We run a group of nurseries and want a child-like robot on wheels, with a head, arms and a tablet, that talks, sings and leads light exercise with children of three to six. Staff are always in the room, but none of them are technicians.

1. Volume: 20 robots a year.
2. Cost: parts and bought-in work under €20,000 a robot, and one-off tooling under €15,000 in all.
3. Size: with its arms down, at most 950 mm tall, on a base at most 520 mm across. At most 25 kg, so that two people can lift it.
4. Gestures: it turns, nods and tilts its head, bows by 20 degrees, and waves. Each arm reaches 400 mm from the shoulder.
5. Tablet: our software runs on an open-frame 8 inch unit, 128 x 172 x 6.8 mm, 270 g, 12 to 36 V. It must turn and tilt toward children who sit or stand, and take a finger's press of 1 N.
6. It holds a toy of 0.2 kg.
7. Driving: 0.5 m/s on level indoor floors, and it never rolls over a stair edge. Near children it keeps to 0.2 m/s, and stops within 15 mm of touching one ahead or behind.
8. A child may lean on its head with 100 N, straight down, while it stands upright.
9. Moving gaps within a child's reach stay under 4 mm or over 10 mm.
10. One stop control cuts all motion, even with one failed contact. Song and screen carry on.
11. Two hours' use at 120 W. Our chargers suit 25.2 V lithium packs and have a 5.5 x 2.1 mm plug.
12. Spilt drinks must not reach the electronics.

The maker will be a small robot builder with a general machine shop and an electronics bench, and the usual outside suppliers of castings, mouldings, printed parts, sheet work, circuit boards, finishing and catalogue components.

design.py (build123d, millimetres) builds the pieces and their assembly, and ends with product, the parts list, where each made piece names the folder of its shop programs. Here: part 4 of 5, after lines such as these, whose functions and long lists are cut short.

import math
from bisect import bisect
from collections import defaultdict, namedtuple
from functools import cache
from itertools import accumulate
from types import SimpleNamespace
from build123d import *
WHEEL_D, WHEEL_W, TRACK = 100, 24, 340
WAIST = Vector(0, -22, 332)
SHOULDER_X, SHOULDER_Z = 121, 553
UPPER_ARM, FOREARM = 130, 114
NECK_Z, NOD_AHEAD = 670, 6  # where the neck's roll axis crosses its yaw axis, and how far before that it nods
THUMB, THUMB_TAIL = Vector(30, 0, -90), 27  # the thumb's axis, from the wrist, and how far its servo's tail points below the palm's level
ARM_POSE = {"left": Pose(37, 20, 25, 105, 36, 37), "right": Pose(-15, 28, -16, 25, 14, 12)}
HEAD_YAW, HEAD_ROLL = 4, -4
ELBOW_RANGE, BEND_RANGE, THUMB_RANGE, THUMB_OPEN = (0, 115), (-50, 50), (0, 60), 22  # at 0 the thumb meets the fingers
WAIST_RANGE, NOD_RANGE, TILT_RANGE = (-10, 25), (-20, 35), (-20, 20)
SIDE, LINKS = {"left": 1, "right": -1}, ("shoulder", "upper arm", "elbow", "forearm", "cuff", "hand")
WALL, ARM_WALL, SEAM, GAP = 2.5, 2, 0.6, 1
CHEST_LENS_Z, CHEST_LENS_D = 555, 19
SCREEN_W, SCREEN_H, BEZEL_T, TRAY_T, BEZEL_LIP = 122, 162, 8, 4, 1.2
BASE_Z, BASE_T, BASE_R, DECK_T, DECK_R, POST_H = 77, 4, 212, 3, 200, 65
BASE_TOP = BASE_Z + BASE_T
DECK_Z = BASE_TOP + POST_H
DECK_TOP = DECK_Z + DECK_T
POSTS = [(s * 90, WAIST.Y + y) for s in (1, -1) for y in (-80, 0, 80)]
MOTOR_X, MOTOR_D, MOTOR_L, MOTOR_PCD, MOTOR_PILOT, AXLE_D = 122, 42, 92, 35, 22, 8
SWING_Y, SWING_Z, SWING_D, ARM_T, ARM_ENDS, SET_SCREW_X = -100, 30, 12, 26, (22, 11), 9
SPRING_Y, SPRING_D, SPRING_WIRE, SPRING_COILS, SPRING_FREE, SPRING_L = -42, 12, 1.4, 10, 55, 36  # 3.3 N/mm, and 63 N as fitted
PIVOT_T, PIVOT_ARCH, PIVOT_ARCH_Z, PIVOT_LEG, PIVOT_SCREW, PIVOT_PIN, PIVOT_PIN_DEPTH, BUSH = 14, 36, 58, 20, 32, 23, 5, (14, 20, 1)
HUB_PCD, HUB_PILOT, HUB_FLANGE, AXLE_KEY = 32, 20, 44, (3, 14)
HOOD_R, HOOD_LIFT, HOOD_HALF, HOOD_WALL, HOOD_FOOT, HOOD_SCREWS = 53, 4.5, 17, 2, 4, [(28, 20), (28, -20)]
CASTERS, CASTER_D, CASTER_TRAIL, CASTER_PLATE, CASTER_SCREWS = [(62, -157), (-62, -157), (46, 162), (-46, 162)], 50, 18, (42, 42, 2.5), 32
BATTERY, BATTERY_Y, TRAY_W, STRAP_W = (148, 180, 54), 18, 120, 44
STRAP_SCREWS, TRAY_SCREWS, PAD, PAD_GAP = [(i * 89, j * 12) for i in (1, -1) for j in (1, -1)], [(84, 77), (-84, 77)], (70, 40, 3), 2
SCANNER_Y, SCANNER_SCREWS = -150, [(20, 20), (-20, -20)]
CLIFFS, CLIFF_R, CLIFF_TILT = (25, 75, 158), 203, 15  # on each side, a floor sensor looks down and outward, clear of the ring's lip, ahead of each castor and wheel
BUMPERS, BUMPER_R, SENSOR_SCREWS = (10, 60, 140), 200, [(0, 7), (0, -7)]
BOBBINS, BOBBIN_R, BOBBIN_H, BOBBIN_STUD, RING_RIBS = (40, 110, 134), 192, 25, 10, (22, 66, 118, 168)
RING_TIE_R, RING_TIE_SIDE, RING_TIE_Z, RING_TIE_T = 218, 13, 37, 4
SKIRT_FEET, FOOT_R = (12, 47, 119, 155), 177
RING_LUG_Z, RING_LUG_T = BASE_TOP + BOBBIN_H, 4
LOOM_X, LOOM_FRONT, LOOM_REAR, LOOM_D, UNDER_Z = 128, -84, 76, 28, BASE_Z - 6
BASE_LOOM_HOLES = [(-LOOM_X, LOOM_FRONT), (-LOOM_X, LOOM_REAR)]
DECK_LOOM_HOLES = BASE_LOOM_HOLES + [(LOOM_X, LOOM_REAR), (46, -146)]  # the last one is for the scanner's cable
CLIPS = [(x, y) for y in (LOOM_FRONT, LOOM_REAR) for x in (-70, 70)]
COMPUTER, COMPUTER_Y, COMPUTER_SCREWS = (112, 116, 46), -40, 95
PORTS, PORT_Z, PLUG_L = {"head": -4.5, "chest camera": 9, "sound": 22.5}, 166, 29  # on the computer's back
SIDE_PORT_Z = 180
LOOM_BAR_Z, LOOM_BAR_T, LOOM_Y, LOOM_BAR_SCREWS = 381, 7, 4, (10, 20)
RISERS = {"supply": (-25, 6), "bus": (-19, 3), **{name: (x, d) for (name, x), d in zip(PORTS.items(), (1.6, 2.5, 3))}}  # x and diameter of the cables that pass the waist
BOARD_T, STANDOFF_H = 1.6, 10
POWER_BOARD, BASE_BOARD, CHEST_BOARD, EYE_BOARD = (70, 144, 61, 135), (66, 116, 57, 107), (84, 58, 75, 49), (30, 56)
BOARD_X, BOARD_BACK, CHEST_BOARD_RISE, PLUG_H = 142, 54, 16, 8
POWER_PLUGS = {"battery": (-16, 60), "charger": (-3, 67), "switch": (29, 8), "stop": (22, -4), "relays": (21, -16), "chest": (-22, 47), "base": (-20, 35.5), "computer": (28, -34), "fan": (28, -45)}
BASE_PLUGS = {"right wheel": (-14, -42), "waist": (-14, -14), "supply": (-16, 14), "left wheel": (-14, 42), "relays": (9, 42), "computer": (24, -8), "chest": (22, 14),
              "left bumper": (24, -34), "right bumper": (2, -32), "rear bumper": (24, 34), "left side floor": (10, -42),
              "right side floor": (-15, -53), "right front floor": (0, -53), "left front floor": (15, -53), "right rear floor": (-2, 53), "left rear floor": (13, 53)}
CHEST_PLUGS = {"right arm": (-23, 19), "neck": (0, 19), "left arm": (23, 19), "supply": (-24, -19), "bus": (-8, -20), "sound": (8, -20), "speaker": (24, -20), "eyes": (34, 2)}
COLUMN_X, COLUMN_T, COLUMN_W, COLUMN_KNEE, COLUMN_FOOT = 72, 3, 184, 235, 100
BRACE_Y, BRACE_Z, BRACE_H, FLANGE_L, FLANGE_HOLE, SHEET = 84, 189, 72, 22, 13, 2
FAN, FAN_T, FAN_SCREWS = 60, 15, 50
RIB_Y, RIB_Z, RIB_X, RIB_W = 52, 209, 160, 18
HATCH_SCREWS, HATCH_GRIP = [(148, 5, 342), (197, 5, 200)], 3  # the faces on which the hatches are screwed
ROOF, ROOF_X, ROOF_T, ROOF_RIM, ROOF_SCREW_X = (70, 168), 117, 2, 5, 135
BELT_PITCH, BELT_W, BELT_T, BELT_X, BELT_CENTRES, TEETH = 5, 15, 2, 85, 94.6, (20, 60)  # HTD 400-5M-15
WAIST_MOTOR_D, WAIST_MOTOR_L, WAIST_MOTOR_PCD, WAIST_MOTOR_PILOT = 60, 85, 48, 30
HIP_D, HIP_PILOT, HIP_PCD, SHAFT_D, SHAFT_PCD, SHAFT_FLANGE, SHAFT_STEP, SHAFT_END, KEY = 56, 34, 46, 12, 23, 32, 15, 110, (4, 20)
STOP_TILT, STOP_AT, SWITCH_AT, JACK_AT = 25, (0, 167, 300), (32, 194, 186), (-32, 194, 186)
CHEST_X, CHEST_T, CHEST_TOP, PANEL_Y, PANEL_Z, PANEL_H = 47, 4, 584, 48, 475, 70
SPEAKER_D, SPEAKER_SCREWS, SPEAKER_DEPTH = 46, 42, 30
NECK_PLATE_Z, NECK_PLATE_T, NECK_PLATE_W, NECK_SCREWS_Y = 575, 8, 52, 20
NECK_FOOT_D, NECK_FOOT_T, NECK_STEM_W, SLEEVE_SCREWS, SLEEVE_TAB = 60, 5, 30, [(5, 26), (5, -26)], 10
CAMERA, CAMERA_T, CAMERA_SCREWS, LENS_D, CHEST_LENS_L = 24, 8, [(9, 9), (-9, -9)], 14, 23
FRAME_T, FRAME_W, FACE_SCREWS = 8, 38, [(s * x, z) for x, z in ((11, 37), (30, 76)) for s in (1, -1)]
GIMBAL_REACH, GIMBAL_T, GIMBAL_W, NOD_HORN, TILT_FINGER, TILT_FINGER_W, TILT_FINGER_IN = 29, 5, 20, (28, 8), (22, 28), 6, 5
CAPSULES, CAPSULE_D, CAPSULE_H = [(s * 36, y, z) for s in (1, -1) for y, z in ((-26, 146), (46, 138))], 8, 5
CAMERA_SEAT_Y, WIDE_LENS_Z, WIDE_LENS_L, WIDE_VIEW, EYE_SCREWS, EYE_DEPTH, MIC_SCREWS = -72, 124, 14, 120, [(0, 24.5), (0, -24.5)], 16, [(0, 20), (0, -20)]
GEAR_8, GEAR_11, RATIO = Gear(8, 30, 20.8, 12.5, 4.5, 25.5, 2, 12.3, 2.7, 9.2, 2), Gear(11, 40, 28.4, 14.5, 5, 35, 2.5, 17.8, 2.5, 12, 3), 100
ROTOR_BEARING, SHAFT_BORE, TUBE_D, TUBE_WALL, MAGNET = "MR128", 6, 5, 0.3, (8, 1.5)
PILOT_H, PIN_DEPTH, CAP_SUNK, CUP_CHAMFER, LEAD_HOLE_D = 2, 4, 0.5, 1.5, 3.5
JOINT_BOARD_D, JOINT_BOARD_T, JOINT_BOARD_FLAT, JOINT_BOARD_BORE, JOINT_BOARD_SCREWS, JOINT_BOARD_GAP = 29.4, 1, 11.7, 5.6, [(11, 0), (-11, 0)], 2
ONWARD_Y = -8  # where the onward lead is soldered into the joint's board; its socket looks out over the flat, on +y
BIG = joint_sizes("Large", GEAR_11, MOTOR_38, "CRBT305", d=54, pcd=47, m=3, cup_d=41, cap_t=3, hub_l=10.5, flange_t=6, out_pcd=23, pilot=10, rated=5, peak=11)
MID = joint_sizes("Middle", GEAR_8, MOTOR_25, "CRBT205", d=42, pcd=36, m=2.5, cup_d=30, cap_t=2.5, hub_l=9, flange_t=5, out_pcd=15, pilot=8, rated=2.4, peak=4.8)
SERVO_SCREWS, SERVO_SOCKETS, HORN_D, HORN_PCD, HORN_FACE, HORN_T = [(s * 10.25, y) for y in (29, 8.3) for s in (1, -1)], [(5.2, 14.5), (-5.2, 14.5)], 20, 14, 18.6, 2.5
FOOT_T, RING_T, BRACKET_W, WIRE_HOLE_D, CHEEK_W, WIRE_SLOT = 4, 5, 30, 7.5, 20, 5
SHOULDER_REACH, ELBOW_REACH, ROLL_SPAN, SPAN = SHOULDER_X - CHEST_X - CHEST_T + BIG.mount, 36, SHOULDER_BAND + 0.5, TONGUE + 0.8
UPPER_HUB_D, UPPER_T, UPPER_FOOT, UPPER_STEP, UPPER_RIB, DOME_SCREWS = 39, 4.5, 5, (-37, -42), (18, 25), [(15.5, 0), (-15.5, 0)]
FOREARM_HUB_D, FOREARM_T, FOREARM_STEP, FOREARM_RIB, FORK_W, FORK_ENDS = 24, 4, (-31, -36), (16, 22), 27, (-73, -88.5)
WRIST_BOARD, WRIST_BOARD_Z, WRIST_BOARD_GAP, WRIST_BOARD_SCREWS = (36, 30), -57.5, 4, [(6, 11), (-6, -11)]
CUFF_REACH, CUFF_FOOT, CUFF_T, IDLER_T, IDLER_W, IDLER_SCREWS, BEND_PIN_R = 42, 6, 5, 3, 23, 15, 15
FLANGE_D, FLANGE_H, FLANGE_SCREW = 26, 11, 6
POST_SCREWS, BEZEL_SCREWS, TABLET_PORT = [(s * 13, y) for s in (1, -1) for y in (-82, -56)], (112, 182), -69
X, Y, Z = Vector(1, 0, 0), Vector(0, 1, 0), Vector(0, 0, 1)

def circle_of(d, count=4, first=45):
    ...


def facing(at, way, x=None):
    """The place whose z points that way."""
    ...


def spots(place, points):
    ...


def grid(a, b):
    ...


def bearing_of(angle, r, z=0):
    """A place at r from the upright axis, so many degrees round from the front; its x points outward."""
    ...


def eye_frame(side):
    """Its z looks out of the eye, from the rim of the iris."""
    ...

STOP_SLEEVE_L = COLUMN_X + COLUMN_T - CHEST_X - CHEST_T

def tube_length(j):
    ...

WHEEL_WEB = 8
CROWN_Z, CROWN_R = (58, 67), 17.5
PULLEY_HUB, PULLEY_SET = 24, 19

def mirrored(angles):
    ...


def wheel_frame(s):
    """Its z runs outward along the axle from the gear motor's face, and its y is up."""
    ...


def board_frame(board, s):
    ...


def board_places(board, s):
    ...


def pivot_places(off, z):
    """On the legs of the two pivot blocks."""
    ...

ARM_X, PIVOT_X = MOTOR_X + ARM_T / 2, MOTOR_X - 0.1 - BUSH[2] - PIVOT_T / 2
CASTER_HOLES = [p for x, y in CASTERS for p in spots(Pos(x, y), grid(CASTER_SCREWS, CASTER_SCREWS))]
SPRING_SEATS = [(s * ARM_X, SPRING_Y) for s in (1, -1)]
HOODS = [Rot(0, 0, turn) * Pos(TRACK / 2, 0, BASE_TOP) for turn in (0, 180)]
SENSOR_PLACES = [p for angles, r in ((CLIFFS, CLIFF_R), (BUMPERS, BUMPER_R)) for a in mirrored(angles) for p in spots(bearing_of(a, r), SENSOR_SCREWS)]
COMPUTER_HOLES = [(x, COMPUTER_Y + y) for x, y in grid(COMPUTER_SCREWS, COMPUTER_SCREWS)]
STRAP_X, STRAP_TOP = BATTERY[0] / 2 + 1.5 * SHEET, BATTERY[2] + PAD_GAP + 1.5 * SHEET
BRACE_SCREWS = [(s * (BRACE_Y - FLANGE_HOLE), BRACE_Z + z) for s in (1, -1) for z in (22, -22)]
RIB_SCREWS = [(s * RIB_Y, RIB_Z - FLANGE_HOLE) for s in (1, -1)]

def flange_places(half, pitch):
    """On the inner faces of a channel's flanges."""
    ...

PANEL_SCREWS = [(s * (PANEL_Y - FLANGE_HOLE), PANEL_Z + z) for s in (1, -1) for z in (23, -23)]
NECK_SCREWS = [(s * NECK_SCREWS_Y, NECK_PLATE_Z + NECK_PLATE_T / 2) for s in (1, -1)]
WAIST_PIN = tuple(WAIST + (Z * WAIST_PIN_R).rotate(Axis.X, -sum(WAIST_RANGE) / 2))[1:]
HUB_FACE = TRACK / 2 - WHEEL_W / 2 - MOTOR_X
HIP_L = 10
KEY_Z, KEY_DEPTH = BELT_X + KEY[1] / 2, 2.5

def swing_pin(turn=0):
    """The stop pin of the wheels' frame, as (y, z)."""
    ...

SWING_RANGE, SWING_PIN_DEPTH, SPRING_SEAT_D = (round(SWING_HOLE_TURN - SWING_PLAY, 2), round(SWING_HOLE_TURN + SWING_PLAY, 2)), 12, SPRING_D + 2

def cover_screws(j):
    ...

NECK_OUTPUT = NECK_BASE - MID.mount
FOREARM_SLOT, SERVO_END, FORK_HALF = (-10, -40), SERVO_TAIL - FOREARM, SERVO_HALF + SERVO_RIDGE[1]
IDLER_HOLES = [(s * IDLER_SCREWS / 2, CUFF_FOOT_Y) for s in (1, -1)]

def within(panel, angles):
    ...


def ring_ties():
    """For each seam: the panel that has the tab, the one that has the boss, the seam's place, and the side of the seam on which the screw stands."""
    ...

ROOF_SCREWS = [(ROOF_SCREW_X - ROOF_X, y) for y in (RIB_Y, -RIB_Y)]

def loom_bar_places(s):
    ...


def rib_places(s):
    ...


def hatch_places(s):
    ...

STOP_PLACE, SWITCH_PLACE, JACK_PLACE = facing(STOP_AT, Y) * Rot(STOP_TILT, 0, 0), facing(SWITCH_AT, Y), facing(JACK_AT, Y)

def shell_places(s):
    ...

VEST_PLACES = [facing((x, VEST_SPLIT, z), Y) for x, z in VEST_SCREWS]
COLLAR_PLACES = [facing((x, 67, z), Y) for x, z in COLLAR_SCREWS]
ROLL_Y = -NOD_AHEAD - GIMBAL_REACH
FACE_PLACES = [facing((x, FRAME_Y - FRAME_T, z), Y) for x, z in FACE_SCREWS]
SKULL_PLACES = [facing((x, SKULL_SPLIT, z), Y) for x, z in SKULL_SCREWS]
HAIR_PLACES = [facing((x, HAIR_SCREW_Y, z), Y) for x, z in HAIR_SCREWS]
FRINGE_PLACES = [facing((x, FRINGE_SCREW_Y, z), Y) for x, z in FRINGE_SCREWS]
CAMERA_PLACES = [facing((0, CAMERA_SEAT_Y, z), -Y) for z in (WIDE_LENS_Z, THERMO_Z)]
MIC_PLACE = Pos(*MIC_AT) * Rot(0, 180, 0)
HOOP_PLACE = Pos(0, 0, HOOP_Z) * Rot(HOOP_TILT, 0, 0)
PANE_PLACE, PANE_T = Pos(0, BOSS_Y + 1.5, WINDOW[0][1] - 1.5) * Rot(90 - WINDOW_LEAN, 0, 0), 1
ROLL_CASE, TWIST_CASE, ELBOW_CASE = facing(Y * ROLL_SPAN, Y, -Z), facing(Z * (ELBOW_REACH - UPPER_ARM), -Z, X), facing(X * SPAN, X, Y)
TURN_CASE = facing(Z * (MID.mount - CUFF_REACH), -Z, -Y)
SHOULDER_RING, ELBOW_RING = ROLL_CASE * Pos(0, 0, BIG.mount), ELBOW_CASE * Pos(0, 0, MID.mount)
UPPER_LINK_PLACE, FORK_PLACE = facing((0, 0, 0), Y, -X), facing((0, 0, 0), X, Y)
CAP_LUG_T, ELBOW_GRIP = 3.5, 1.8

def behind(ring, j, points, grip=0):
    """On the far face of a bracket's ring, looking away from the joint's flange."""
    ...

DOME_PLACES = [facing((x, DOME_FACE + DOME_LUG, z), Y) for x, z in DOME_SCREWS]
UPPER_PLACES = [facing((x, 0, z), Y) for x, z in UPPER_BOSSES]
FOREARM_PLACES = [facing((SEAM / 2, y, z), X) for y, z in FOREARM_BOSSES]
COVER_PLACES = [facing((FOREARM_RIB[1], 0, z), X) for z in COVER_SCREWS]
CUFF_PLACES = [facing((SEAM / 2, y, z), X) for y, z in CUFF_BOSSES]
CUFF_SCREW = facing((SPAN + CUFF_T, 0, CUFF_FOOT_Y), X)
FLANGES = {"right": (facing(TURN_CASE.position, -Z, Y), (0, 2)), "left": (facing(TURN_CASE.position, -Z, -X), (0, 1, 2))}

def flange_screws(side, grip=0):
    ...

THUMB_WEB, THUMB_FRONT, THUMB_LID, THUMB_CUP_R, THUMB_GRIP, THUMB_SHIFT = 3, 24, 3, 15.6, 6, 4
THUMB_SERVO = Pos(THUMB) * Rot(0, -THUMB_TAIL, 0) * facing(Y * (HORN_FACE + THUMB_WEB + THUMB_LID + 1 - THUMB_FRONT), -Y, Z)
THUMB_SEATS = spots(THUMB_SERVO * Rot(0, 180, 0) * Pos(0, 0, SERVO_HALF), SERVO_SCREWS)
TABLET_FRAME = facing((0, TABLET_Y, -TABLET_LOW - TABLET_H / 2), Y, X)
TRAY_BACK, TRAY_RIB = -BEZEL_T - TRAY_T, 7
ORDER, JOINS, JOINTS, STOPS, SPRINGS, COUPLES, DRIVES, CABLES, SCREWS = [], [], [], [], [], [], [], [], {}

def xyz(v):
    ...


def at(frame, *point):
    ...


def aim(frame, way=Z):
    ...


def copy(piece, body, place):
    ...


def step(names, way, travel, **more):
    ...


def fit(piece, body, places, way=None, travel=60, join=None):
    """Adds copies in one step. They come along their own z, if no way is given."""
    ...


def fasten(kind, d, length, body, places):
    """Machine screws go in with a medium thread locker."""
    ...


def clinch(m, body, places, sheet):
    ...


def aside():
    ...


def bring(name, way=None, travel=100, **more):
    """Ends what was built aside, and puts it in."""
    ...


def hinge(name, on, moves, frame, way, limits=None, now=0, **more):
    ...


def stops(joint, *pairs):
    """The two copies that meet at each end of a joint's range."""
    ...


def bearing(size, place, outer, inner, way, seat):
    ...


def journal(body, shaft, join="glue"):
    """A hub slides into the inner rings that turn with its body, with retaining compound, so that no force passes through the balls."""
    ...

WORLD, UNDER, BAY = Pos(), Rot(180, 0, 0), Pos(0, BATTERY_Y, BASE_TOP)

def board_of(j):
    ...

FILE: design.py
def fit_joint(j, name, on, moves, case, output, way, limits, now, speed, grip, outward=False, drop=0):
    """Builds a joint aside, puts its cup through the plate that carries it, and screws it on from behind, through that grip. outward: its housing is on the body that moves.
    drop: it is first lowered so far."""
    (fixed, turning), rotor, g, down = (moves, on) if outward else (on, moves), f"{name} rotor", j.gear, -aim(case)

    def part(piece, body, place=case, way=None, travel=30, join=None):
        return fit(f"{j.name} {piece}", body, place, way, travel, join)

    aside()
    part("gear housing", fixed)
    aside()
    hub = part("hub", turning, output)
    fit("Dowel 2x6", turning, output * Pos(j.out_pcd / 2, 0, -PIN_DEPTH), travel=8, join=(hub, "press"))
    _, ring = step([copy(f"Bearing {j.roller} outer", fixed, case * Pos(0, 0, j.shoulder)), copy(f"Bearing {j.roller} inner", turning, output * Pos(0, 0, j.shoulder))], -down, 12)
    JOINS.append([ring, hub, "glue"])
    cup = part("flexspline", turning, output, down)
    fasten("Cap screw", g.boss_m, 2 * g.boss_m + 2, turning, spots(output * Pos(0, 0, j.boss - g.boss_t) * UNDER, circle_of(g.boss_pcd, 6, 30)))
    tube = part("cable tube", turning, output * Pos(0, 0, PILOT_H - tube_length(j)), down, join=(hub, "glue"))
    bring(f"{name} hub", -down, 60)
    part("joint cap", fixed, travel=8)
    part("circular spline", fixed, way=down, travel=40)
    aside()
    plate = part("bearing plate", fixed)
    bearing(ROTOR_BEARING, case * Pos(0, 0, j.stator), fixed, rotor, down, plate)
    shaft = part("rotor shaft", rotor, way=down)
    journal(rotor, shaft)
    magnets, generator = part("rotor", rotor, way=down, join=(shaft, "glue")), part("wave generator", rotor, travel=12, join=(shaft, "glue"))
    bring(rotor, down, 40)
    fasten("Cap screw", g.m, 12, fixed, spots(case * Pos(0, 0, j.plate - g.m) * UNDER, circle_of(g.pcd)))
    aside()
    housing = part("motor housing", fixed)
    bearing(ROTOR_BEARING, case * Pos(0, 0, j.back), fixed, rotor, down, housing)
    stator = part("stator", fixed, join=(housing, "glue"))
    bring(f"{name} motor", down, 40)
    journal(rotor, shaft)
    fasten("Sunk screw", g.m, 5 * int(-j.mount / 5), fixed, spots(case * Pos(0, 0, -CAP_SUNK), circle_of(j.pcd, 4, 0)))
    fit("Encoder magnet", turning, output * Pos(0, 0, (j.back + j.board - MAGNET[1]) / 2), down, 6, (tube, "glue"))
    aside()
    board = fit("Joint board", fixed, case * board_of(j))
    fit("Board spacer", fixed, spots(case * Pos(0, 0, j.board), JOINT_BOARD_SCREWS), travel=4, join=(board, "solder"))
    bring(f"{name} board", down, 10)
    fasten("Cap screw", 2, 6, fixed, spots(case * board_of(j) * Pos(0, 0, JOINT_BOARD_T), JOINT_BOARD_SCREWS))
    cup_l = j.mount - j.board
    bring(f"{name} joint", path=[xyz(-down * (cup_l + 8)), xyz(Z * drop)] if drop else [xyz(-down * (cup_l + 4))])
    fasten("Cap screw", j.m, 12 if grip > 6 else 10, fixed, spots(case * Pos(0, 0, j.mount - grip) * UNDER, circle_of(j.pcd)))
    hinge(name, on, moves, case, Z * way, limits, now)
    hinge(rotor, fixed, rotor, case * Pos(0, 0, j.stator), Z * way)
    COUPLES.append({"follows": rotor, "drive": name, "ratio": RATIO if outward else -RATIO, "between": [generator, cup], "unit": True})
    DRIVES.append({"joint": name, "by": [stator, magnets], "rated": j.rated, "peak": j.peak, "speed": speed})
    cable(1.6, (fixed, case, (*j.lead, j.floor), (*j.lead, j.board)))


def onto(j, output, body, grip):
    """The four screws into a joint's hub."""
    fasten("Cap screw", j.m, 10 if grip + 2 * j.m > 9 else 8, body, spots(output * Pos(0, 0, grip), circle_of(j.out_pcd)))


def tapping(size, length, body, frame, places, grip):
    fasten("Tapping screw", size, length, body, [frame * place * Pos(0, 0, grip) for place in places])


def fit_wheel(side):
    s, body, frame = SIDE[side], f"{side} wheel", "wheel frame"
    axle = wheel_frame(s)
    aside()
    arm = fit(f"Swing arm {side}", frame, axle)
    pin = fit("Dowel 6x24", frame, facing((s * (MOTOR_X + SWING_PIN_DEPTH), *swing_pin()), X * -s), travel=16, join=(arm, "press"))
    for z in (ARM_T - 10, ARM_T - 5):
        bearing("6803", axle * Pos(0, 0, z), frame, body, aim(axle), arm)
    motor = step([copy("Wheel motor", frame, axle), copy("Wheel motor shaft", body, axle * Rot(0, 0, -90))], -aim(axle), 30)
    fasten("Cap screw", 3, 30, frame, spots(axle * Pos(0, 0, ARM_T - 3.2), circle_of(MOTOR_PCD)))
    journal(body, fit("Wheel hub", body, axle, travel=30))
    fasten("Set screw", 4, 5, body, [axle * facing((0, -AXLE_D / 2 - 5, SET_SCREW_X), -Y)])
    fit("Wheel", body, axle * Pos(0, 0, HUB_FACE), travel=12)
    fasten("Cap screw", 4, 14, body, spots(axle * Pos(0, 0, HUB_FACE + WHEEL_WEB), circle_of(HUB_PCD)))
    bring(f"{side} wheel unit", X * s, 40)
    hinge(body, frame, body, Pos(s * TRACK / 2, 0, WHEEL_D / 2), X)
    DRIVES.append({"joint": body, "by": motor, "rated": 2, "peak": 5, "speed": 573})  # 0.5 m/s
    return arm, pin


def fit_wheel_frame():
    pivot, frame = Pos(0, SWING_Y, SWING_Z), "wheel frame"
    hinge(frame, "base", frame, pivot, X, SWING_RANGE, lifted=True)  # the wheels drop only into a dip, or when it is lifted
    fasten("Cap screw", 5, 6, "base", [p * UNDER for p in spots(Pos(0, 0, BASE_Z), SPRING_SEATS)])  # their heads centre the springs
    aside()
    shaft = fit("Swing shaft", frame, pivot * facing((0, 0, 0), X, Y))
    for side, s in SIDE.items():
        aside()
        block = fit("Pivot block", "base", facing(X * (s * PIVOT_X - PIVOT_T / 2), X, Y))
        fit("Pivot bush", "base", pivot * facing(X * s * (PIVOT_X + PIVOT_T / 2), X * -s), X * s, 20, (block, "press"))
        fit("Dowel 4x8", "base", [p for p in pivot_places(PIVOT_PIN, BASE_Z - PIVOT_PIN_DEPTH) if p.position.X * s > 0], travel=10, join=(block, "press"))
        bring(block.lower(), X * s, 50)
        arm, pin = fit_wheel(side)
        JOINS.append([fit("Dowel 4x20", frame, pivot * Pos(s * ARM_X, 0, -10), travel=26, join=(shaft, "press")), arm, "press"])
        low, high = ([s * ARM_X, SPRING_Y, z] for z in (BASE_Z - SPRING_L, BASE_Z))
        SPRINGS.append({"copy": fit("Wheel spring", "base", Pos(*low), travel=30), "from": [frame, low], "to": ["base", high]})
    stops(frame, (pin, block), (pin, block))
    bring(frame, -Z, 60)
    fasten("Cap screw", 5, 12, "base", pivot_places(PIVOT_SCREW, BASE_TOP))


def fit_casters():
    for k, (x, y) in enumerate(CASTERS, 1):
        axle, swivel, wheel = facing((x, y + CASTER_TRAIL, CASTER_D / 2), X), f"caster {k}", f"caster wheel {k}"
        step([copy("Caster mount", "base", Pos(x, y)), copy("Caster fork", swivel, Pos(x, y)), copy("Caster wheel", wheel, axle)], -Z, 30)
        hinge(swivel, "base", swivel, Pos(x, y, CROWN_Z[0]), Z)
        hinge(wheel, swivel, wheel, axle, Z)
    fasten("Button screw", 4, 6, "base", [p * Pos(0, 0, BASE_Z - CASTER_PLATE[2]) * UNDER for p in CASTER_HOLES])


def fit_base():
    plate = fit("Base plate", "base", Pos(0, 0, BASE_Z))
    below, above = Pos(0, 0, BASE_Z), Pos(0, 0, BASE_TOP)
    fit("Deck post", "base", spots(above, POSTS))
    fasten("Cap screw", 5, 12, "base", [p * UNDER for p in spots(below, POSTS)])
    fit("Cliff sensor", "base", [bearing_of(a, CLIFF_R, BASE_Z) * UNDER for a in mirrored(CLIFFS)], travel=20)
    fit("Bumper switch", "base", [bearing_of(a, BUMPER_R, BASE_Z) * UNDER for a in mirrored(BUMPERS)], travel=20)
    fasten("Sunk screw", 3, 10, "base", [above * p for p in SENSOR_PLACES])
    fit("Cable clip", "base", [p * UNDER for p in spots(below, CLIPS)], travel=10, join=(plate, "glue"))
    fit_wheel_frame()
    fit_casters()
    fit("Wheel hood", "base", HOODS, travel=40)
    fasten("Button screw", 4, 8, "base", [p for hood in HOODS for p in spots(hood * Pos(0, 0, HOOD_FOOT), HOOD_SCREWS)])
    fit("Laser scanner", "base", above * Pos(0, SCANNER_Y))
    fasten("Button screw", 3, 10, "base", [p * UNDER for p in spots(below * Pos(0, SCANNER_Y), SCANNER_SCREWS)])
    fit("Base grommet", "base", spots(below, BASE_LOOM_HOLES), travel=10)
    aside()
    strap = fit("Battery strap", "base", BAY)
    fit("Battery pad", "base", BAY * Pos(0, 0, STRAP_TOP - SHEET / 2) * UNDER, travel=10, join=(strap, "glue"))
    bring("strap", Z, 80)
    fasten("Button screw", 4, 6, "base", spots(BAY * Pos(0, 0, SHEET), STRAP_SCREWS))

    aside()
    deck = fit("Deck", "base", Pos(0, 0, DECK_Z))
    fit("Deck grommet", "base", spots(Pos(0, 0, DECK_Z), DECK_LOOM_HOLES), travel=10)
    fit("Scanner cap", "base", Pos(0, SCANNER_Y, DECK_TOP), travel=20, join=(deck, "glue"))
    for piece, board, s in (("Power board", POWER_BOARD, 1), ("Base board", BASE_BOARD, -1)):
        fit("Standoff", "base", [p * Pos(0, 0, DECK_Z) for p in board_places(board, s)], -Z, 14, (deck, "press"))
        fit(piece, "base", board_frame(board, s) * Pos(0, 0, DECK_Z + STANDOFF_H))
        fasten("Button screw", 3, 6, "base", [p * Pos(0, 0, DECK_Z + STANDOFF_H + BOARD_T) for p in board_places(board, s)])
    fit("Computer", "base", Pos(0, COMPUTER_Y, DECK_TOP))
    fasten("Button screw", 3, 8, "base", [p * UNDER for p in spots(Pos(0, 0, DECK_Z), COMPUTER_HOLES)])
    bring("deck", Z, 60)


HIP = facing(WAIST, X, Y)
WAIST_MOTOR = facing((COLUMN_X, WAIST.Y, WAIST.Z - BELT_CENTRES), X, Y)
BRACES = [facing((0, WAIST.Y + s * BRACE_Y, BRACE_Z), Y * -s, X * s) for s in (-1, 1)]


def fit_column():
    sides = {s: Pos(0, WAIST.Y) * Rot(0, 0, 90 - 90 * s) for s in (1, -1)}
    aside()
    for s, side in sides.items():
        aside()
        plate = fit("Column plate", "base", side)
        inner = side * facing((COLUMN_X, 0, 0), -X, -Y)
        clinch(4, "base", spots(inner * Pos(0, WAIST.Z), circle_of(HIP_PCD)) + spots(inner, RIB_SCREWS), plate)
        for y, _ in RIB_SCREWS:
            rib = fit("Skirt rib", "base", side * Pos(0, y, RIB_Z), X * s, 30)
            clinch(4, "base", [side * facing((RIB_X - SHEET, y, RIB_Z + FLANGE_HOLE), -X)], rib)
            clinch(3, "base", [side * facing((ROOF_SCREW_X, y, RIB_Z - SHEET / 2), -Z)], rib)
        fasten("Button screw", 4, 8, "base", spots(side * facing((COLUMN_X + COLUMN_T + SHEET, 0, 0), X), RIB_SCREWS))
        if s > 0:
            motor = step([copy("Waist motor", "base", WAIST_MOTOR), copy("Waist motor shaft", "waist pinion", WAIST_MOTOR)], -X, 45)
            fasten("Cap screw", 4, 10, "base", spots(WAIST_MOTOR * Pos(0, 0, COLUMN_T), circle_of(WAIST_MOTOR_PCD)))
        bring(f"column side {2 - (s > 0)}", X * s, 60)
        for place in BRACES if s > 0 else ():
            aside()
            brace = fit("Column brace", "base", place)
            for flange in (slice(0, 2), slice(2, 4)):
                clinch(4, "base", [place * p for p in flange_places(COLUMN_X, 44)[flange]], brace)
            if place is BRACES[1]:
                clinch(3, "base", spots(place * Pos(0, 0, SHEET), grid(FAN_SCREWS, FAN_SCREWS)), brace)
                fit("Fan", "base", place * UNDER, travel=20)
                fasten("Cap screw", 3, 20, "base", spots(place * UNDER * Pos(0, 0, FAN_T), grid(FAN_SCREWS, FAN_SCREWS)))
            bring(brace.lower(), -aim(place), 60)
        fasten("Button screw", 4, 8, "base", spots(side * facing((COLUMN_X + COLUMN_T, 0, 0), X), BRACE_SCREWS))
    bring("column", Z, 70)
    fasten("Cap screw", 5, 16, "base", spots(Pos(0, 0, DECK_TOP + COLUMN_T), POSTS))
    for side in sides.values():
        roof = side * Pos(ROOF_X, 0, RIB_Z + SHEET / 2)
        fit("Drip roof", "base", roof, Y, 190)
        fasten("Button screw", 3, 10, "base", spots(roof * Pos(0, 0, ROOF_RIM), ROOF_SCREWS))
    hinge("waist", "base", "torso", Pos(WAIST), X, WAIST_RANGE)
    stops("waist", *[("Stop sleeve-1", "Column plate-1")] * 2)
    hinge("waist pinion", "base", "waist pinion", WAIST_MOTOR, Z)
    COUPLES.append({"follows": "waist pinion", "drive": "waist", "between": ["Waist pinion-1", "Waist pulley-1"], "belt": "Belt-1"})
    DRIVES.append({"joint": "waist", "by": motor, "rated": 12, "peak": 20, "speed": 30, "brake": True})  # 4 N m after the 50:1 reducer, and 3:1 by the belt, whose 420 N set the peak


PANELS = [facing((0, s * PANEL_Y, PANEL_Z), Y * -s, X * s) for s in (-1, 1)]
CHEST_BOARD_PLACE = facing((0, -PANEL_Y + SHEET - STANDOFF_H, PANEL_Z + CHEST_BOARD_RISE), -Y, X)
YAW = Rot(0, 0, HEAD_YAW)
YAW_CASE, YAW_OUTPUT = Pos(0, 0, NECK_OUTPUT) * Rot(0, 0, 180), YAW * Pos(0, 0, NECK_OUTPUT)


def arm_frames(side):
    """The frames of an arm's links."""
    s, q = SIDE[side], ARM_POSE[side]
    pitched = Pos(s * SHOULDER_X, 0, SHOULDER_Z) * Rot(-q.pitch, 0, 0)
    upper = pitched * Rot(0, -s * q.roll, 0)
    elbow = upper * Pos(0, 0, -UPPER_ARM) * Rot(0, 0, q.twist)
    forearm = elbow * Rot(-q.elbow, 0, 0)
    cuff = forearm * Pos(0, 0, -FOREARM) * Rot(-q.bend, 0, 0)
    return pitched * Rot(0, 90 - 90 * s, 0), upper, elbow, forearm, cuff, cuff * Rot(0, 0, q.turn)


def pitch_case(s):
    return facing((s * (SHOULDER_X - SHOULDER_REACH), 0, SHOULDER_Z), X * s, Y * -s)


PITCH_OUTPUT = facing(X * -SHOULDER_REACH, X, Y)


def fit_chest():
    aside()
    for side, s in SIDE.items():
        aside()
        fit("Chest plate", "torso", facing((s * (CHEST_X + CHEST_T / 2) - CHEST_T / 2, 0, 0), X, Y))
        outer = facing((s * (CHEST_X + CHEST_T), 0, 0), X * s, Y * s)
        fit_joint(BIG, f"{side} shoulder pitch", "torso", f"{side} shoulder", pitch_case(s), arm_frames(side)[0] * PITCH_OUTPUT, -s, (-40, 150), ARM_POSE[side].pitch, 70, CHEST_T)
        pin = outer * Pos(s * WAIST_PIN[0], WAIST_PIN[1])
        fit("Stop sleeve", "torso", pin, travel=10)
        fasten("Cap screw", 5, 35, "torso", [pin * Pos(0, 0, STOP_SLEEVE_L)])
        fit("Stop nut", "torso", pin * Pos(0, 0, -CHEST_T) * UNDER, travel=8)
        bring(f"{side} chest side", X * s, 70)
        if s > 0:
            shaft = fit("Waist shaft", "torso", HIP, -X, 70)
            fit("Loom bar", "torso", WORLD, -X, 20)
            for place in PANELS:
                aside()
                panel = fit("Chest panel", "torso", place)
                for flange in (slice(0, 2), slice(2, 4)):
                    clinch(3, "torso", [place * p for p in flange_places(CHEST_X, 46)[flange]], panel)
                outside = place * UNDER
                if place is PANELS[0]:
                    fit("Standoff", "torso", spots(place * Pos(0, CHEST_BOARD_RISE, SHEET) * UNDER, grid(*CHEST_BOARD[2:])), Y, 14, (panel, "press"))
                    fit("Chest board", "torso", CHEST_BOARD_PLACE, travel=20)
                    fasten("Button screw", 3, 6, "torso", spots(CHEST_BOARD_PLACE * Pos(0, 0, BOARD_T), grid(*CHEST_BOARD[2:])))
                    lens = facing((0, -PANEL_Y - CAMERA_T, CHEST_LENS_Z), -Y)
                    fit("Chest camera", "torso", lens, travel=20)
                    fasten("Cap screw", 2, 10, "torso", spots(lens, CAMERA_SCREWS))
                else:
                    fit("Speaker", "torso", outside, travel=30)
                    fit("Speaker box", "torso", place * Pos(0, 0, SHEET), travel=30)
                    tapping(2.9, 13, "torso", outside, spots(WORLD, grid(SPEAKER_SCREWS, SPEAKER_SCREWS)), 2)
                bring(panel.lower(), -X, 40)
            aside()
            fit("Neck plate", "torso", Pos(0, 0, NECK_PLATE_Z))
            fit_joint(MID, "neck yaw", "torso", "neck", YAW_CASE, YAW_OUTPUT, 1, (-70, 70), HEAD_YAW, 90, NECK_PLATE_T)
            bring("neck base", Z, 30)
        fasten("Cap screw", 4, 8, "torso", spots(outer * Pos(s * WAIST.Y, WAIST.Z), circle_of(SHAFT_PCD)))
        fasten("Button screw", 3, 8, "torso", spots(outer, PANEL_SCREWS))
        fasten("Button screw", 3, 10, "torso", spots(outer, NECK_SCREWS))
        tapping(2.9, 13, "torso", WORLD, loom_bar_places(s), CHEST_T)
    bring("chest frame", Z, 70)

    for s in (1, -1):
        seat = facing(WAIST + X * s * COLUMN_X, X * s)
        aside()
        housing = fit("Waist housing", "base", seat)
        bearing("6001", seat, "base", "torso", X * -s, housing)
        bring(housing.lower(), X * s, 45)
        fasten("Button screw", 4, 12, "base", spots(seat * Pos(0, 0, HIP_L), circle_of(HIP_PCD)))
    journal("torso", shaft, "press")  # the seats are k5, and drawn at their nominal size
    fit("Key", "torso", HIP * facing((0, SHAFT_D / 2 - KEY_DEPTH, KEY_Z), Y, Z), travel=10)
    for piece, body, axis in (("Waist pulley", "torso", HIP), ("Waist pinion", "waist pinion", WAIST_MOTOR * Pos(0, 0, -COLUMN_X))):
        fit(piece, body, axis * Pos(0, 0, BELT_X), travel=30)
        fasten("Set screw", 4, 6, body, [axis * facing((0, -PULLEY_HUB / 2, BELT_X + PULLEY_SET), -Y)])
    step([copy("Belt", "base", HIP * Pos(0, 0, BELT_X))], None, 0, in_place="wound")  # the closed belt slides on with its pulleys, and the motor's slots tighten it

    for side, s in (("left", 1), ("right", -1)):
        fit(f"Body shell {side}", "torso", WORLD, X * s, 130)
        fasten("Button screw", 3, 8, "torso", [p * Pos(0, 0, 4) for p in shell_places(s)])
    aside()
    collar = fit("Collar", "torso", WORLD)
    fit("Chest lens", "torso", WORLD, -Y, 20, (collar, "glue"))
    bring("collar", Z, 100)
    tapping(2.2, 9.5, "torso", WORLD, COLLAR_PLACES, 3.5)


def hang_arm(side):
    """Screws what was built aside to the shoulder's roll joint, and closes the upper arm."""
    (sh, up, *_), upper = arm_frames(side), f"{side} upper arm"
    bring(f"{side} arm", path=[xyz(aim(up, Y * 4)), xyz(aim(sh, X * 150))])
    onto(BIG, up * ROLL_OUTPUT, upper, UPPER_T)
    cover = fit(f"Upper cover {side} rear", upper, up, aim(up, Y), 35)
    fasten("Button screw", 2.5, 8, upper, [up * place for place in DOME_PLACES])
    fit("Dome lid", upper, up, aim(up, Y), 12, (cover, "snap"))
    fit(f"Upper cover {side} front", upper, up, aim(up, -Y), 35)
    tapping(2.2, 9.5, upper, up, UPPER_PLACES, 3)


ROLL_OUTPUT, TWIST_OUTPUT, ELBOW_OUTPUT = facing(Y * ROLL_SPAN, Y, Z), facing(Z * ELBOW_REACH, -Z, X), facing(X * SPAN, X, Z)
BEND_SERVO, FAR_SIDE = Pos(0, 0, -FOREARM) * FORK_PLACE, Rot(0, 180, 0)
WRIST_BOARD_PLACE = facing((FOREARM_RIB[0] - WRIST_BOARD_GAP, 0, WRIST_BOARD_Z), -X, -Y)


def fit_wrist(side):
    """The forearm with the wrist's servo, and the cuff with the twist joint."""
    (*_, fa, cu, ha), q, (forearm, cuff, hand) = arm_frames(side), ARM_POSE[side], (f"{side} {link}" for link in LINKS[3:])
    servo, link, board = fa * BEND_SERVO, cu * FORK_PLACE, fa * WRIST_BOARD_PLACE
    aside()
    fit("Forearm link", forearm, fa * FORK_PLACE)
    parts = step([copy("Servo case", forearm, servo), copy("Servo horn", cuff, link), copy("Servo horn", cuff, link * FAR_SIDE)], aim(fa, -Z), 20)
    for face in (servo, servo * FAR_SIDE):
        fasten("Cap screw", 2, 8, forearm, spots(face * Pos(0, 0, FORK_HALF), SERVO_SCREWS[:2]))
    aside()
    name = fit("Wrist board", forearm, board)
    fit("Wrist spacer", forearm, spots(board * Pos(0, 0, -WRIST_BOARD_GAP), WRIST_BOARD_SCREWS), -aim(board), 6, (name, "solder"))
    bring(name.lower(), aim(board), 30)
    fasten("Cap screw", 2.5, 10, forearm, spots(board * Pos(0, 0, BOARD_T), WRIST_BOARD_SCREWS))
    bring(forearm, aim(fa, X), 20)
    onto(MID, fa * ELBOW_OUTPUT, forearm, FOREARM_T)
    fit("Forearm cover plain", forearm, fa, aim(fa, -X), 40)
    cover = fit("Forearm cover screwed", forearm, fa, aim(fa, X), 40)
    tapping(2.2, 9.5, forearm, fa, FOREARM_PLACES, 3)
    fasten("Button screw", 2.5, 6, forearm, [fa * p * Pos(0, 0, 2) for p in COVER_PLACES])
    hinge(f"{side} wrist bend", forearm, cuff, cu, -X, BEND_RANGE, q.bend)
    DRIVES.append({"joint": f"{side} wrist bend", "by": parts[:2], "rated": 1.5, "peak": 3, "speed": 90})  # the clutch sets the peak

    aside()
    eye, flange = fit("Cuff link", cuff, link), ha * FLANGES[side][0]
    ring = fit("Tolerance ring", cuff, link * Pos(0, 0, SPAN), -aim(link), 8, (eye, "press"))
    fit("Clutch hub", cuff, link * Pos(0, 0, HORN_FACE), -aim(link), 10, (ring, "press"))
    pin = fit("Dowel 4x10", cuff, link * Pos(0, -BEND_PIN_R, SPAN + CUFF_T - 10), travel=14, join=(eye, "press"))
    stops(f"{side} wrist bend", (pin, cover), (pin, cover))
    fit_joint(MID, f"{side} wrist twist", cuff, hand, cu * TURN_CASE, flange * Rot(0, 0, 90), -1, (-90, 90), q.turn, 90, CUFF_FOOT)
    fit("Wrist flange", hand, flange, travel=6)
    fasten("Sunk screw", MID.m, 16, hand, spots(flange * Pos(0, 0, FLANGE_H), circle_of(MID.out_pcd)))
    bring(f"{side} wrist", aim(link), 50)
    fasten("Cap screw", 3, 10, cuff, spots(link * Pos(0, 0, SPAN + CUFF_T), circle_of(HORN_PCD)))
    idler = link * FAR_SIDE * Pos(0, 0, SPAN)
    fit("Wrist idler", cuff, idler, travel=12)
    fasten("Sunk screw", 3, 8, cuff, spots(idler * Pos(0, 0, IDLER_T), circle_of(HORN_PCD)))
    fasten("Sunk screw", 2.5, 8, cuff, spots(idler * Pos(0, 0, IDLER_T), IDLER_HOLES))
    for piece, way in (("Cuff plain", -X), ("Cuff screwed", X)):
        fit(piece, cuff, cu, aim(cu, way), 45)
    tapping(2.2, 9.5, cuff, cu, CUFF_PLACES, 3)
    fasten("Button screw", 2.5, 8, cuff, [cu * CUFF_SCREW * Pos(0, 0, 3)])


def fit_arm(side):
    s, q = SIDE[side], ARM_POSE[side]
    sh, up, el, fa, _, ha = arm_frames(side)
    shoulder, upper, elbow, forearm, _, hand = (f"{side} {link}" for link in LINKS)
    # Each range is the joint's own; the controller keeps forearms, hand and tablet more than 10 mm off the body, and limits each torque, as the moving gaps can close on a finger.
    fit("Shoulder bracket", shoulder, sh * SHOULDER_RING, X * s, 20)
    onto(BIG, sh * PITCH_OUTPUT, shoulder, FOOT_T)
    fit_joint(BIG, f"{side} shoulder roll", shoulder, upper, sh * ROLL_CASE, up * ROLL_OUTPUT, -s, (0, 90), q.roll, 70, RING_T)
    fit("Shoulder cap", shoulder, sh, aim(sh, -Y), 70)
    fasten("Button screw", 2.5, 8, shoulder, behind(sh * SHOULDER_RING, BIG, cover_screws, CAP_LUG_T))

    aside()
    fit("Upper link", upper, up * UPPER_LINK_PLACE)
    fit_joint(MID, f"{side} arm twist", upper, elbow, up * TWIST_CASE, el * TWIST_OUTPUT, -1, (-80, 80), q.twist, 90, UPPER_FOOT)
    fit("Elbow bracket", elbow, el * ELBOW_RING, aim(el, -Z), 20)
    onto(MID, el * TWIST_OUTPUT, elbow, FOOT_T)
    fit("Elbow cover", elbow, el, aim(el, -Z), 70)
    fasten("Button screw", 2.5, 6, elbow, behind(el * ELBOW_RING, MID, cover_screws, ELBOW_GRIP))
    fit_joint(MID, f"{side} elbow", elbow, forearm, el * ELBOW_CASE, fa * ELBOW_OUTPUT, -1, ELBOW_RANGE, q.elbow, 90, RING_T)
    if s > 0:
        hang_arm(side)
    fit_wrist(side)

    aside()
    if s > 0:
        tablet = ha * TABLET_FRAME
        fit("Tablet post", hand, ha)
        fit("Tablet tray", hand, tablet, travel=20)
        tapping(2.9, 9.5, hand, tablet, spots(WORLD, POST_SCREWS), -BEZEL_T - 2.5)
        fit("Tablet", hand, tablet * Pos(0, 0, -BEZEL_T), travel=20)
        fit("Tablet bezel", hand, tablet, travel=20)
        tapping(2.2, 6.5, hand, tablet * Pos(0, 0, TRAY_BACK) * UNDER, spots(WORLD, grid(*BEZEL_SCREWS)), -2)
    else:
        fit("Hand", hand, ha)
        grip = ha * THUMB_SERVO
        parts = step([copy("Servo case", hand, grip), copy("Servo horn", "thumb", grip)], None, 0, path=[xyz(aim(grip) * THUMB_SHIFT), xyz(aim(grip, Y * -55))])
        fasten("Cap screw", 2, 10, hand, [ha * seat * Pos(0, 0, THUMB_GRIP) for seat in THUMB_SEATS])
        thumb = fit("Thumb", "thumb", ha, aim(grip), 50)
        fasten("Button screw", 3, 6, "thumb", spots(grip * Pos(0, 0, HORN_FACE + THUMB_WEB), circle_of(HORN_PCD)))
        fit("Thumb lid", "thumb", grip, travel=10, join=(thumb, "glue"))
        hinge("thumb", hand, "thumb", ha * Pos(THUMB), -Y, THUMB_RANGE, THUMB_OPEN)
        DRIVES.append({"joint": "thumb", "by": parts, "rated": 1, "peak": 1.8, "speed": 90})  # its torque limit is set for a child's fingers
    bring(f"{hand} unit", aim(ha, -Z), 20)
    for place in flange_screws(side, 3):
        fasten("Button screw", 3, 10, hand, [ha * place])
    if s < 0:
        hang_arm(side)


NECK = YAW * Pos(0, 0, NECK_Z)
NOD, HEAD = NECK * Pos(0, -NOD_AHEAD), NECK * Rot(0, HEAD_ROLL, 0)
NOD_CASE, NOD_OUTPUT = NOD * facing(X * SPAN, X, -Y), NOD * facing(X * SPAN, X, Y)
TILT_CASE, TILT_OUTPUT = HEAD * facing(Y * ROLL_Y, Y, -X), NECK * facing(Y * ROLL_Y, Y, X)

def fit_head():
    aside()
    bracket = fit("Neck bracket", "neck", NOD_CASE * Pos(0, 0, MID.mount))
    for half in (YAW, YAW * Rot(0, 0, 180)):
        fit("Neck sleeve", "neck", half, aim(half, X), 40)
        tapping(2.9, 13, "neck", half, spots(Pos(0, 0, NECK_OUTPUT), SLEEVE_SCREWS), NECK_FOOT_T)
    aside()
    hoop = fit("Gaiter hoop", "head", HEAD * HOOP_PLACE)
    gaiter = fit("Gaiter", "neck", NECK, aim(HEAD * HOOP_PLACE), 40, (hoop, "glue"))
    bring("gaiter", -Z, 70)
    JOINS.extend([gaiter, f"Neck sleeve-{k}", "glue"] for k in (1, 2))
    bring("neck", Z, 40)
    onto(MID, YAW_OUTPUT, "neck", NECK_FOOT_T)
    fit_joint(MID, "neck pitch", "neck", "gimbal", NOD_CASE, NOD_OUTPUT, -1, NOD_RANGE, 0, 90, RING_T, drop=60)
    aside()
    frame = fit("Head frame", "head", TILT_CASE * Pos(0, 0, MID.mount))
    fit_joint(MID, "neck roll", "gimbal", "head", TILT_CASE, TILT_OUTPUT, 1, TILT_RANGE, HEAD_ROLL, 60, FRAME_T, outward=True)
    link = fit("Gimbal link", "gimbal", NOD * facing((0, 0, 0), X, -Z), aim(NECK, Y), 45)
    onto(MID, TILT_OUTPUT, "gimbal", GIMBAL_T)
    bring("gimbal", path=[xyz(aim(NOD_OUTPUT) * (RING_T + 0.5)), xyz(Z * 60)])
    onto(MID, NOD_OUTPUT, "gimbal", GIMBAL_T)
    stops("neck pitch", *[(link, bracket)] * 2)
    stops("neck roll", *[(frame, link)] * 2)

    aside()
    fit("Face", "head", HEAD)
    for eye in (HEAD * eye_frame(s) for s in (1, -1)):
        for piece, place in (("Iris", eye), ("Eye carrier", eye), ("Eye board", eye * Pos(0, 0, -EYE_DEPTH - BOARD_T))):
            fit(piece, "head", place, -aim(eye), 20)
        tapping(2.2, 16, "head", eye * UNDER, spots(WORLD, EYE_SCREWS), EYE_DEPTH + BOARD_T)
    bring("face", aim(HEAD * HOOP_PLACE, -Y), 100)
    tapping(2.9, 16, "head", HEAD, FACE_PLACES, FRAME_T)
    fit("Rear skull", "head", HEAD, aim(HEAD * HOOP_PLACE, Y), 90)
    tapping(2.9, 13, "head", HEAD, SKULL_PLACES, 4)
    aside()
    hair = fit("Hair", "head", HEAD)
    window = fit("Camera window", "head", HEAD, aim(HEAD, -Y), 30, (hair, "glue"))
    fit("Camera pane", "head", HEAD * PANE_PLACE, aim(HEAD, -Y), 20, (window, "glue"))
    fit("Capsule", "head", spots(HEAD, CAPSULES), -aim(HEAD), 12, (hair, "press"))
    for piece, place in zip(("Wide camera", "Thermal camera"), CAMERA_PLACES):
        fit(piece, "head", HEAD * place, aim(HEAD, Y), 40)
        tapping(2.2, 13, "head", HEAD * place, [p * UNDER for p in spots(WORLD, CAMERA_SCREWS)], CAMERA_T)
    fit("Microphones", "head", HEAD * MIC_PLACE, travel=20)
    tapping(2.2, 9.5, "head", HEAD, spots(MIC_PLACE, MIC_SCREWS), 3)
    bring("hair", aim(HEAD), 150)
    tapping(2.9, 13, "head", HEAD, HAIR_PLACES + FRINGE_PLACES, 4)


def fit_skirt():
    for side, s in SIDE.items():
        fit(f"Skirt {side}", "base", WORLD, X * s, 220)
        fasten("Button screw", 4, 8, "base", [p * Pos(0, 0, 3) for p in rib_places(s)])
        fit(f"Hatch {side}", "base", WORLD, X * s, 60)
        tapping(2.9, 13, "base", WORLD, hatch_places(s), HATCH_GRIP)
    aside()
    panel = fit("Skirt rear", "base", WORLD)
    for piece, nut, place in (("Stop button", "Stop button nut", STOP_PLACE), ("Charging socket", "Socket nut", JACK_PLACE)):
        fit(piece, "base", place, travel=40)
        fit(nut, "base", place * Pos(0, 0, -WALL) * UNDER, travel=35)
    fit("Main switch", "base", SWITCH_PLACE, travel=25, join=(panel, "snap"))
    bring("rear skirt", Y, 120)
    tapping(2.9, 13, "base", WORLD, [bearing_of(a, FOOT_R, DECK_Z) * UNDER for a in mirrored(SKIRT_FEET)], 0)


def fit_battery_and_ring():
    """They go in last. To change the battery, six screws come out from below: four free the ring's rear panel, and two the drawer; its lead is unplugged through the left hatch."""
    aside()
    tray = fit("Battery tray", "base", BAY * Rot(0, 0, 90))
    clinch(4, "base", spots(BAY * Pos(0, 0, SHEET), TRAY_SCREWS), tray)
    fit("Battery", "base", BAY * Pos(0, 0, SHEET), travel=30)
    bring("battery drawer", Y, 320)
    fasten("Button screw", 4, 8, "base", [p * UNDER for p in spots(BAY * Pos(0, 0, -BASE_T), TRAY_SCREWS)])
    for panel, way in (("left", X), ("right", -X), ("rear", Y)):
        feet = [bearing_of(a, BOBBIN_R, BASE_TOP) for a in within(panel, BOBBINS)]
        aside()
        fit(f"Ring {panel}", "base", WORLD)
        fit("Bobbin", "base", feet, -Z, 14)
        fit("Bobbin nut", "base", [foot * Pos(0, 0, BOBBIN_H + RING_LUG_T) for foot in feet], travel=8)
        bring(f"{panel} ring", way, 240)
        fasten("Button screw", 4, 10, "base", [foot * Pos(0, 0, -BASE_T) * UNDER for foot in feet])
    tapping(2.9, 13, "base", WORLD, [seam * Pos(0, y) * UNDER for *_, seam, y in ring_ties()], RING_TIE_T)


def fit_vest():
    fit("Vest front", "torso", WORLD, -Y, 110)
    fit("Vest back", "torso", WORLD, Y, 90)
    tapping(2.9, 13, "torso", WORLD, VEST_PLACES, 4)


# ---------------------------------------------------------------- cables


def way_through(widest, runs):
    """Each run is (body, frame, corner, corner, ...). The way rounds each corner as widely as there is room for, up to that radius, and passes from body to body in a bend."""
    bodies, corners = zip(*((body, at(frame, *point)) for body, frame, *points in runs for point in points))
    legs = [b - a for a, b in zip(corners, corners[1:])]
    ways = [leg.normalized() for leg in legs]
    turns = [0, *(math.tan(math.radians(u.get_angle(v)) / 2) for u, v in zip(ways, ways[1:])), 0]
    room = [min(leg.length / (a + b + 1e-6), widest) for leg, a, b in zip(legs, turns, turns[1:])]
    through = [(bodies[0], corners[0], ways[0])]
    for k in range(1, len(legs)):
        reach = turns[k] * min(room[k - 1], room[k])
        through += [(bodies[k - 1], corners[k] - ways[k - 1] * reach, ways[k - 1]), (bodies[k], corners[k] + ways[k] * reach, ways[k])]
    through.append((bodies[-1], corners[-1], ways[-1]))
    return [through[0], *(b for a, b in zip(through, through[1:]) if (b[1] - a[1]).length > 0.5)]


def cable(d, *runs, finish="black rubber"):
    CABLES.append({"d": d, "finish": finish, "through": [[body, xyz(point), xyz(way)] for body, point, way in way_through(8 * d, runs)]})


def wires(cores, *runs, widest=4.5):
    """Loose wires side by side; each core is (diameter, colour, across, up)."""
    through = way_through(widest, runs)
    ways = [way for *_, way in through]
    axes = [u.cross(v) for u, v in zip(ways, ways[1:])]
    sides = [next((axis for axis in axes if axis.length > 0.01), ways[0].cross(Y)).normalized()]
    for axis, u, v in zip(axes, ways, ways[1:]):
        sides.append(sides[-1].rotate(Axis((0, 0, 0), axis), u.get_angle(v)) if axis.length > 0.01 else sides[-1])
    for d, colour, across, up in cores:
        CABLES.append({"d": d, "finish": f"{colour} rubber", "through": [[body, xyz(point + side * across + side.cross(way) * up), xyz(way)] for (body, point, way), side in zip(through, sides)]})


def pair(*runs, d=1.2):
    wires([(d, "red", d / 2, 0), (d, "black", -d / 2, 0)], *runs, widest=19)


def chain(*runs, tablet=False):
    """Fine-stranded FEP wires without a jacket, as they must twist: two of AWG 22 for the drives, two of AWG 28 for the bus, and in the left arm one of AWG 26 for the tablet."""
    wires([(1.1, "red", 0.55, 0), (1.1, "black", -0.55, 0), (0.65, "yellow", 0.33, 0.85), (0.65, "green", -0.33, 0.85), *[(0.8, "orange", 0, -0.78)] * tablet], *runs)


def servo_lead(*runs):
    wires([(0.8, "black", 0.8, 0), (0.8, "red", 0, 0), (0.8, "white", -0.8, 0)], *runs, widest=3.3)


BOARDS = {"power": ("base", board_frame(POWER_BOARD, 1) * Pos(0, 0, DECK_Z + STANDOFF_H), POWER_PLUGS),
          "base": ("base", board_frame(BASE_BOARD, -1) * Pos(0, 0, DECK_Z + STANDOFF_H), BASE_PLUGS),
          "chest": ("torso", CHEST_BOARD_PLACE, CHEST_PLUGS)}


def plug(board, name, rise):
    """The run that rises from a socket."""
    body, frame, plugs = BOARDS[board]
    return body, frame, (*plugs[name], PLUG_H), (*plugs[name], PLUG_H + rise)


def back(run):
    return *run[:2], *run[:1:-1]


def on(body, *corners):
    return body, WORLD, *corners


def socket(j, out=0):
    """In a joint's frame: so far before the mouth of its socket."""
    return 0, JOINT_BOARD_FLAT + out, j.board - JOINT_BOARD_T - 1


def over_flange(j, span, body, case):
    """From the foot of a bracket to the socket of the joint in its ring."""
    r = j.d / 2 + 1.5
    return body, case, (0, r, -span), (0, r, j.mount - RING_T - 1.5), socket(j, 0.45 * j.cup_d - JOINT_BOARD_FLAT), socket(j)


def over_waist(x):
    """Upward, in a loop round the front of the waist's shaft."""
    y, z, r = WAIST.Y, WAIST.Z, 20
    return on("base", (x, 30, z - r), (x, y - r, z - r)), on("torso", (x, y - r, z + r), (x, LOOM_Y, z + r), *((x, LOOM_Y, LOOM_BAR_Z + s * LOOM_BAR_T / 2) for s in (-1, 1)))


def from_computer(x):
    port = COMPUTER_Y + COMPUTER[1] / 2
    return on("base", (x, port - 5, PORT_Z), (x, port + PLUG_L, PORT_Z), (x, port + PLUG_L + 9.5, PORT_Z), (x, port + PLUG_L + 9.5, 196)), *over_waist(x)


def onward(j, case, near, far, x=0):
    """A joint's onward lead loops from its board into the cable tube, and twists over all the tube's length."""
    top = j.board - JOINT_BOARD_T
    return (near, case, (x, ONWARD_Y, top), (x, ONWARD_Y, top + ONWARD_Y / 2), (x, 0, top + ONWARD_Y / 2)), (far, case, (x, 0, top + 1))


def wire_base():
    x, front, rear, half, face = LOOM_X, LOOM_FRONT, LOOM_REAR, COMPUTER[0] / 2 - 5, COMPUTER_Y - COMPUTER[1] / 2
    cable(5, plug("power", "battery", 28), on("base", (x, rear, 192), (x, rear, 112), (BATTERY[0] / 2, rear, 112)))
    cable(3, plug("power", "charger", 38), on("base", (110, 120, 202), (JACK_AT[0], 120, JACK_AT[2])), ("base", JACK_PLACE, (0, 0, -13)))
    cable(4, plug("power", "switch", 22), on("base", (140, 108, 186), (SWITCH_AT[0], 140, SWITCH_AT[2])), ("base", SWITCH_PLACE, (0, 0, -17)))
    cable(3, plug("power", "stop", 32), on("base", (146, 84, 196), (110, 96, 250)), ("base", STOP_PLACE, (0, 0, -70), (0, 0, -32)))
    cable(4, plug("power", "computer", 16), on("base", (100, COMPUTER_Y, SIDE_PORT_Z), (half, COMPUTER_Y, SIDE_PORT_Z)))
    pair(plug("power", "fan", 24), on("base", (104, -30, 194), (104, 74, 194), (FAN / 2, 74, 194)))
    cable(5, plug("power", "base", 20), on("base", (84, 17.5, 184), (84, 92, 172), (-96, 92, 172), (-104, 10, 186)), back(plug("base", "supply", 22)))
    cable(3.5, plug("power", "relays", 24), on("base", (94, -20, 188), (94, 100, 182), (-104, 100, 182), (-112, 60, 192)), back(plug("base", "relays", 28)))
    cable(3, plug("base", "computer", 16), on("base", (-96, COMPUTER_Y, SIDE_PORT_Z), (-half, COMPUTER_Y, SIDE_PORT_Z)))
    cable(5, plug("base", "waist", 36), on("base", (-112, 88, 200), (-84, 88, 270), (-46, 52, 270), (-46, WAIST.Y, WAIST.Z - BELT_CENTRES)), ("base", WAIST_MOTOR, (0, 0, -WAIST_MOTOR_L)))
    cable(3, on("base", (0, face + 5, SIDE_PORT_Z), (0, face - PLUG_L - 12, SIDE_PORT_Z), (44, SCANNER_Y, SIDE_PORT_Z), (44, SCANNER_Y, 96), (25, SCANNER_Y, 96)))
    screw, stud = at(BOARDS["power"][1], *grid(*POWER_BOARD[2:])[0], BOARD_T + 1.6), at(BAY, *STRAP_SCREWS[0], SHEET + 2.2)
    cable(1.6, on("base", screw, screw + Z * 12, (x + 3, rear + 7, 174), (x + 3, rear + 7, 94), (104, stud.Y, 94), stud + Z * 14, stud), finish="green rubber")

    def down(name, y, out, *corners, bend=9):
        """Through both grommets, and on under the base plate."""
        return plug("base", name, 22), on("base", (-x - out, y, 186), (-x - out, y, UNDER_Z + bend), (-x - out, y, UNDER_Z), *((*corner, UNDER_Z) for corner in corners))

    def near(angle, r, *corners, z=UNDER_Z):
        """Corners from a sensor: outward, and round toward the rear."""
        return "base", bearing_of(angle, r, z), *((out, along * math.copysign(1, angle), 0) for out, along in corners)

    for side, y in (("left", rear - 6), ("right", front + 6)):
        end = SIDE[side] * (MOTOR_X - MOTOR_L)
        cable(5, *down(f"{side} wheel", y, 1, (end / 3, y), (end / 3, y / 3), bend=15.5), on("wheel frame", (end / 3, 0, WHEEL_D / 2), (end, 0, WHEEL_D / 2)))
    for name, angle, y, out, corners, last in (("left front", CLIFFS[0], front - 3, -3, [(134, front - 3), (134, -128)], [(0, 36), (0, 15)]), ("right front", -CLIFFS[0], front - 7, 3, [(-134, -128)], [(0, 36), (0, 15)]),
                                               ("left side", CLIFFS[1], front, -6, [(135, front)], [(-30, -25), (0, -25), (0, -15)]), ("right side", -CLIFFS[1], front + 1, 6, [], [(-30, -25), (0, -25), (0, -15)]),
                                               ("left rear", CLIFFS[2], rear + 0.5, -4, [(92, rear + 0.5)], [(-40, -22), (0, -30), (0, -15)]), ("right rear", -CLIFFS[2], rear + 6, 4, [(-96, 104)], [(-40, -22), (0, -30), (0, -15)])):
        cable(2.5, *down(f"{name} floor", y, out, *corners), near(angle, CLIFF_R, *last))
    for name, s, y, out, corners in (("left", 1, front - 6.5, -3, [(130, front - 6.5)]), ("right", -1, front - 4, 5, [])):
        pair(*down(f"{name} bumper", y, out, *corners), near(s * BUMPERS[1], BUMPER_R, (-24, 5), (-10, 5)))
        pair(near(s * BUMPERS[1], BUMPER_R, (-10, -5), (-30, -5), z=63.5), on("base", (s * 128, -128, 63.5), (s * 80, -120, 63.5), (s * 26, -124, 63.5)), near(s * BUMPERS[0], BUMPER_R, (-30, -5), (-10, -5), z=63.5))
    pair(*down("rear bumper", rear + 5, -2, (112, rear + 5)), near(BUMPERS[2], BUMPER_R, (-40, -35), (0, -28), (0, -12)))
    last = (0, 12), (0, 22), (-40, 14), (-84, 30)
    pair(near(BUMPERS[2], BUMPER_R, *last, z=63.5), near(-BUMPERS[2], BUMPER_R, *last[::-1], z=63.5))


def wire_chest():
    low, over, (x, d) = PANEL_Z - 65, PANEL_Z + CHEST_BOARD_RISE + 35, RISERS["supply"]
    cable(d, plug("power", "chest", 30), on("base", (122, 90, 194), (90, 90, 260), (x, 70, 280)), *over_waist(x), on("torso", (x, LOOM_Y, low), (x, -84, low)), back(plug("chest", "supply", 20)))
    x, d = RISERS["bus"]
    cable(d, plug("base", "chest", 30), on("base", (-100, 78, 194), (-90, 72, 290), (x, 62, 300)), *over_waist(x), on("torso", (x, LOOM_Y, low), (-8, -80, low)), back(plug("chest", "bus", 16)))
    x, d = RISERS["sound"]
    cable(d, *from_computer(x), on("torso", (x, LOOM_Y, low), (8, -80, low)), back(plug("chest", "sound", 16)))
    pair(plug("chest", "speaker", 12), on("torso", (24, -76, low + 16), (24, -10, low + 16), (14, -4, PANEL_Z), (0, 4, PANEL_Z), (0, PANEL_Y - 22, PANEL_Z)))
    x, d = RISERS["chest camera"]
    cable(d, *from_computer(x), on("torso", (x, LOOM_Y, 490), (0, -26, 530), (0, -30, CHEST_LENS_Z), (0, 6 - PANEL_Y, CHEST_LENS_Z), (0, -PANEL_Y, CHEST_LENS_Z)))
    for side, s in SIDE.items():
        x = at(pitch_case(s), *socket(BIG)).X
        chain(plug("chest", f"{side} arm", 18), on("torso", (x, -76, over), (x, -40, over), (x, 0, over - 4)), ("torso", pitch_case(s), socket(BIG)), tablet=s > 0)
    end = at(YAW_CASE, *socket(MID))
    chain(plug("chest", "neck", 18), on("torso", (16, -76, over), (18, -34, over), (16, -30, end.Z), (0, -24, end.Z), end))
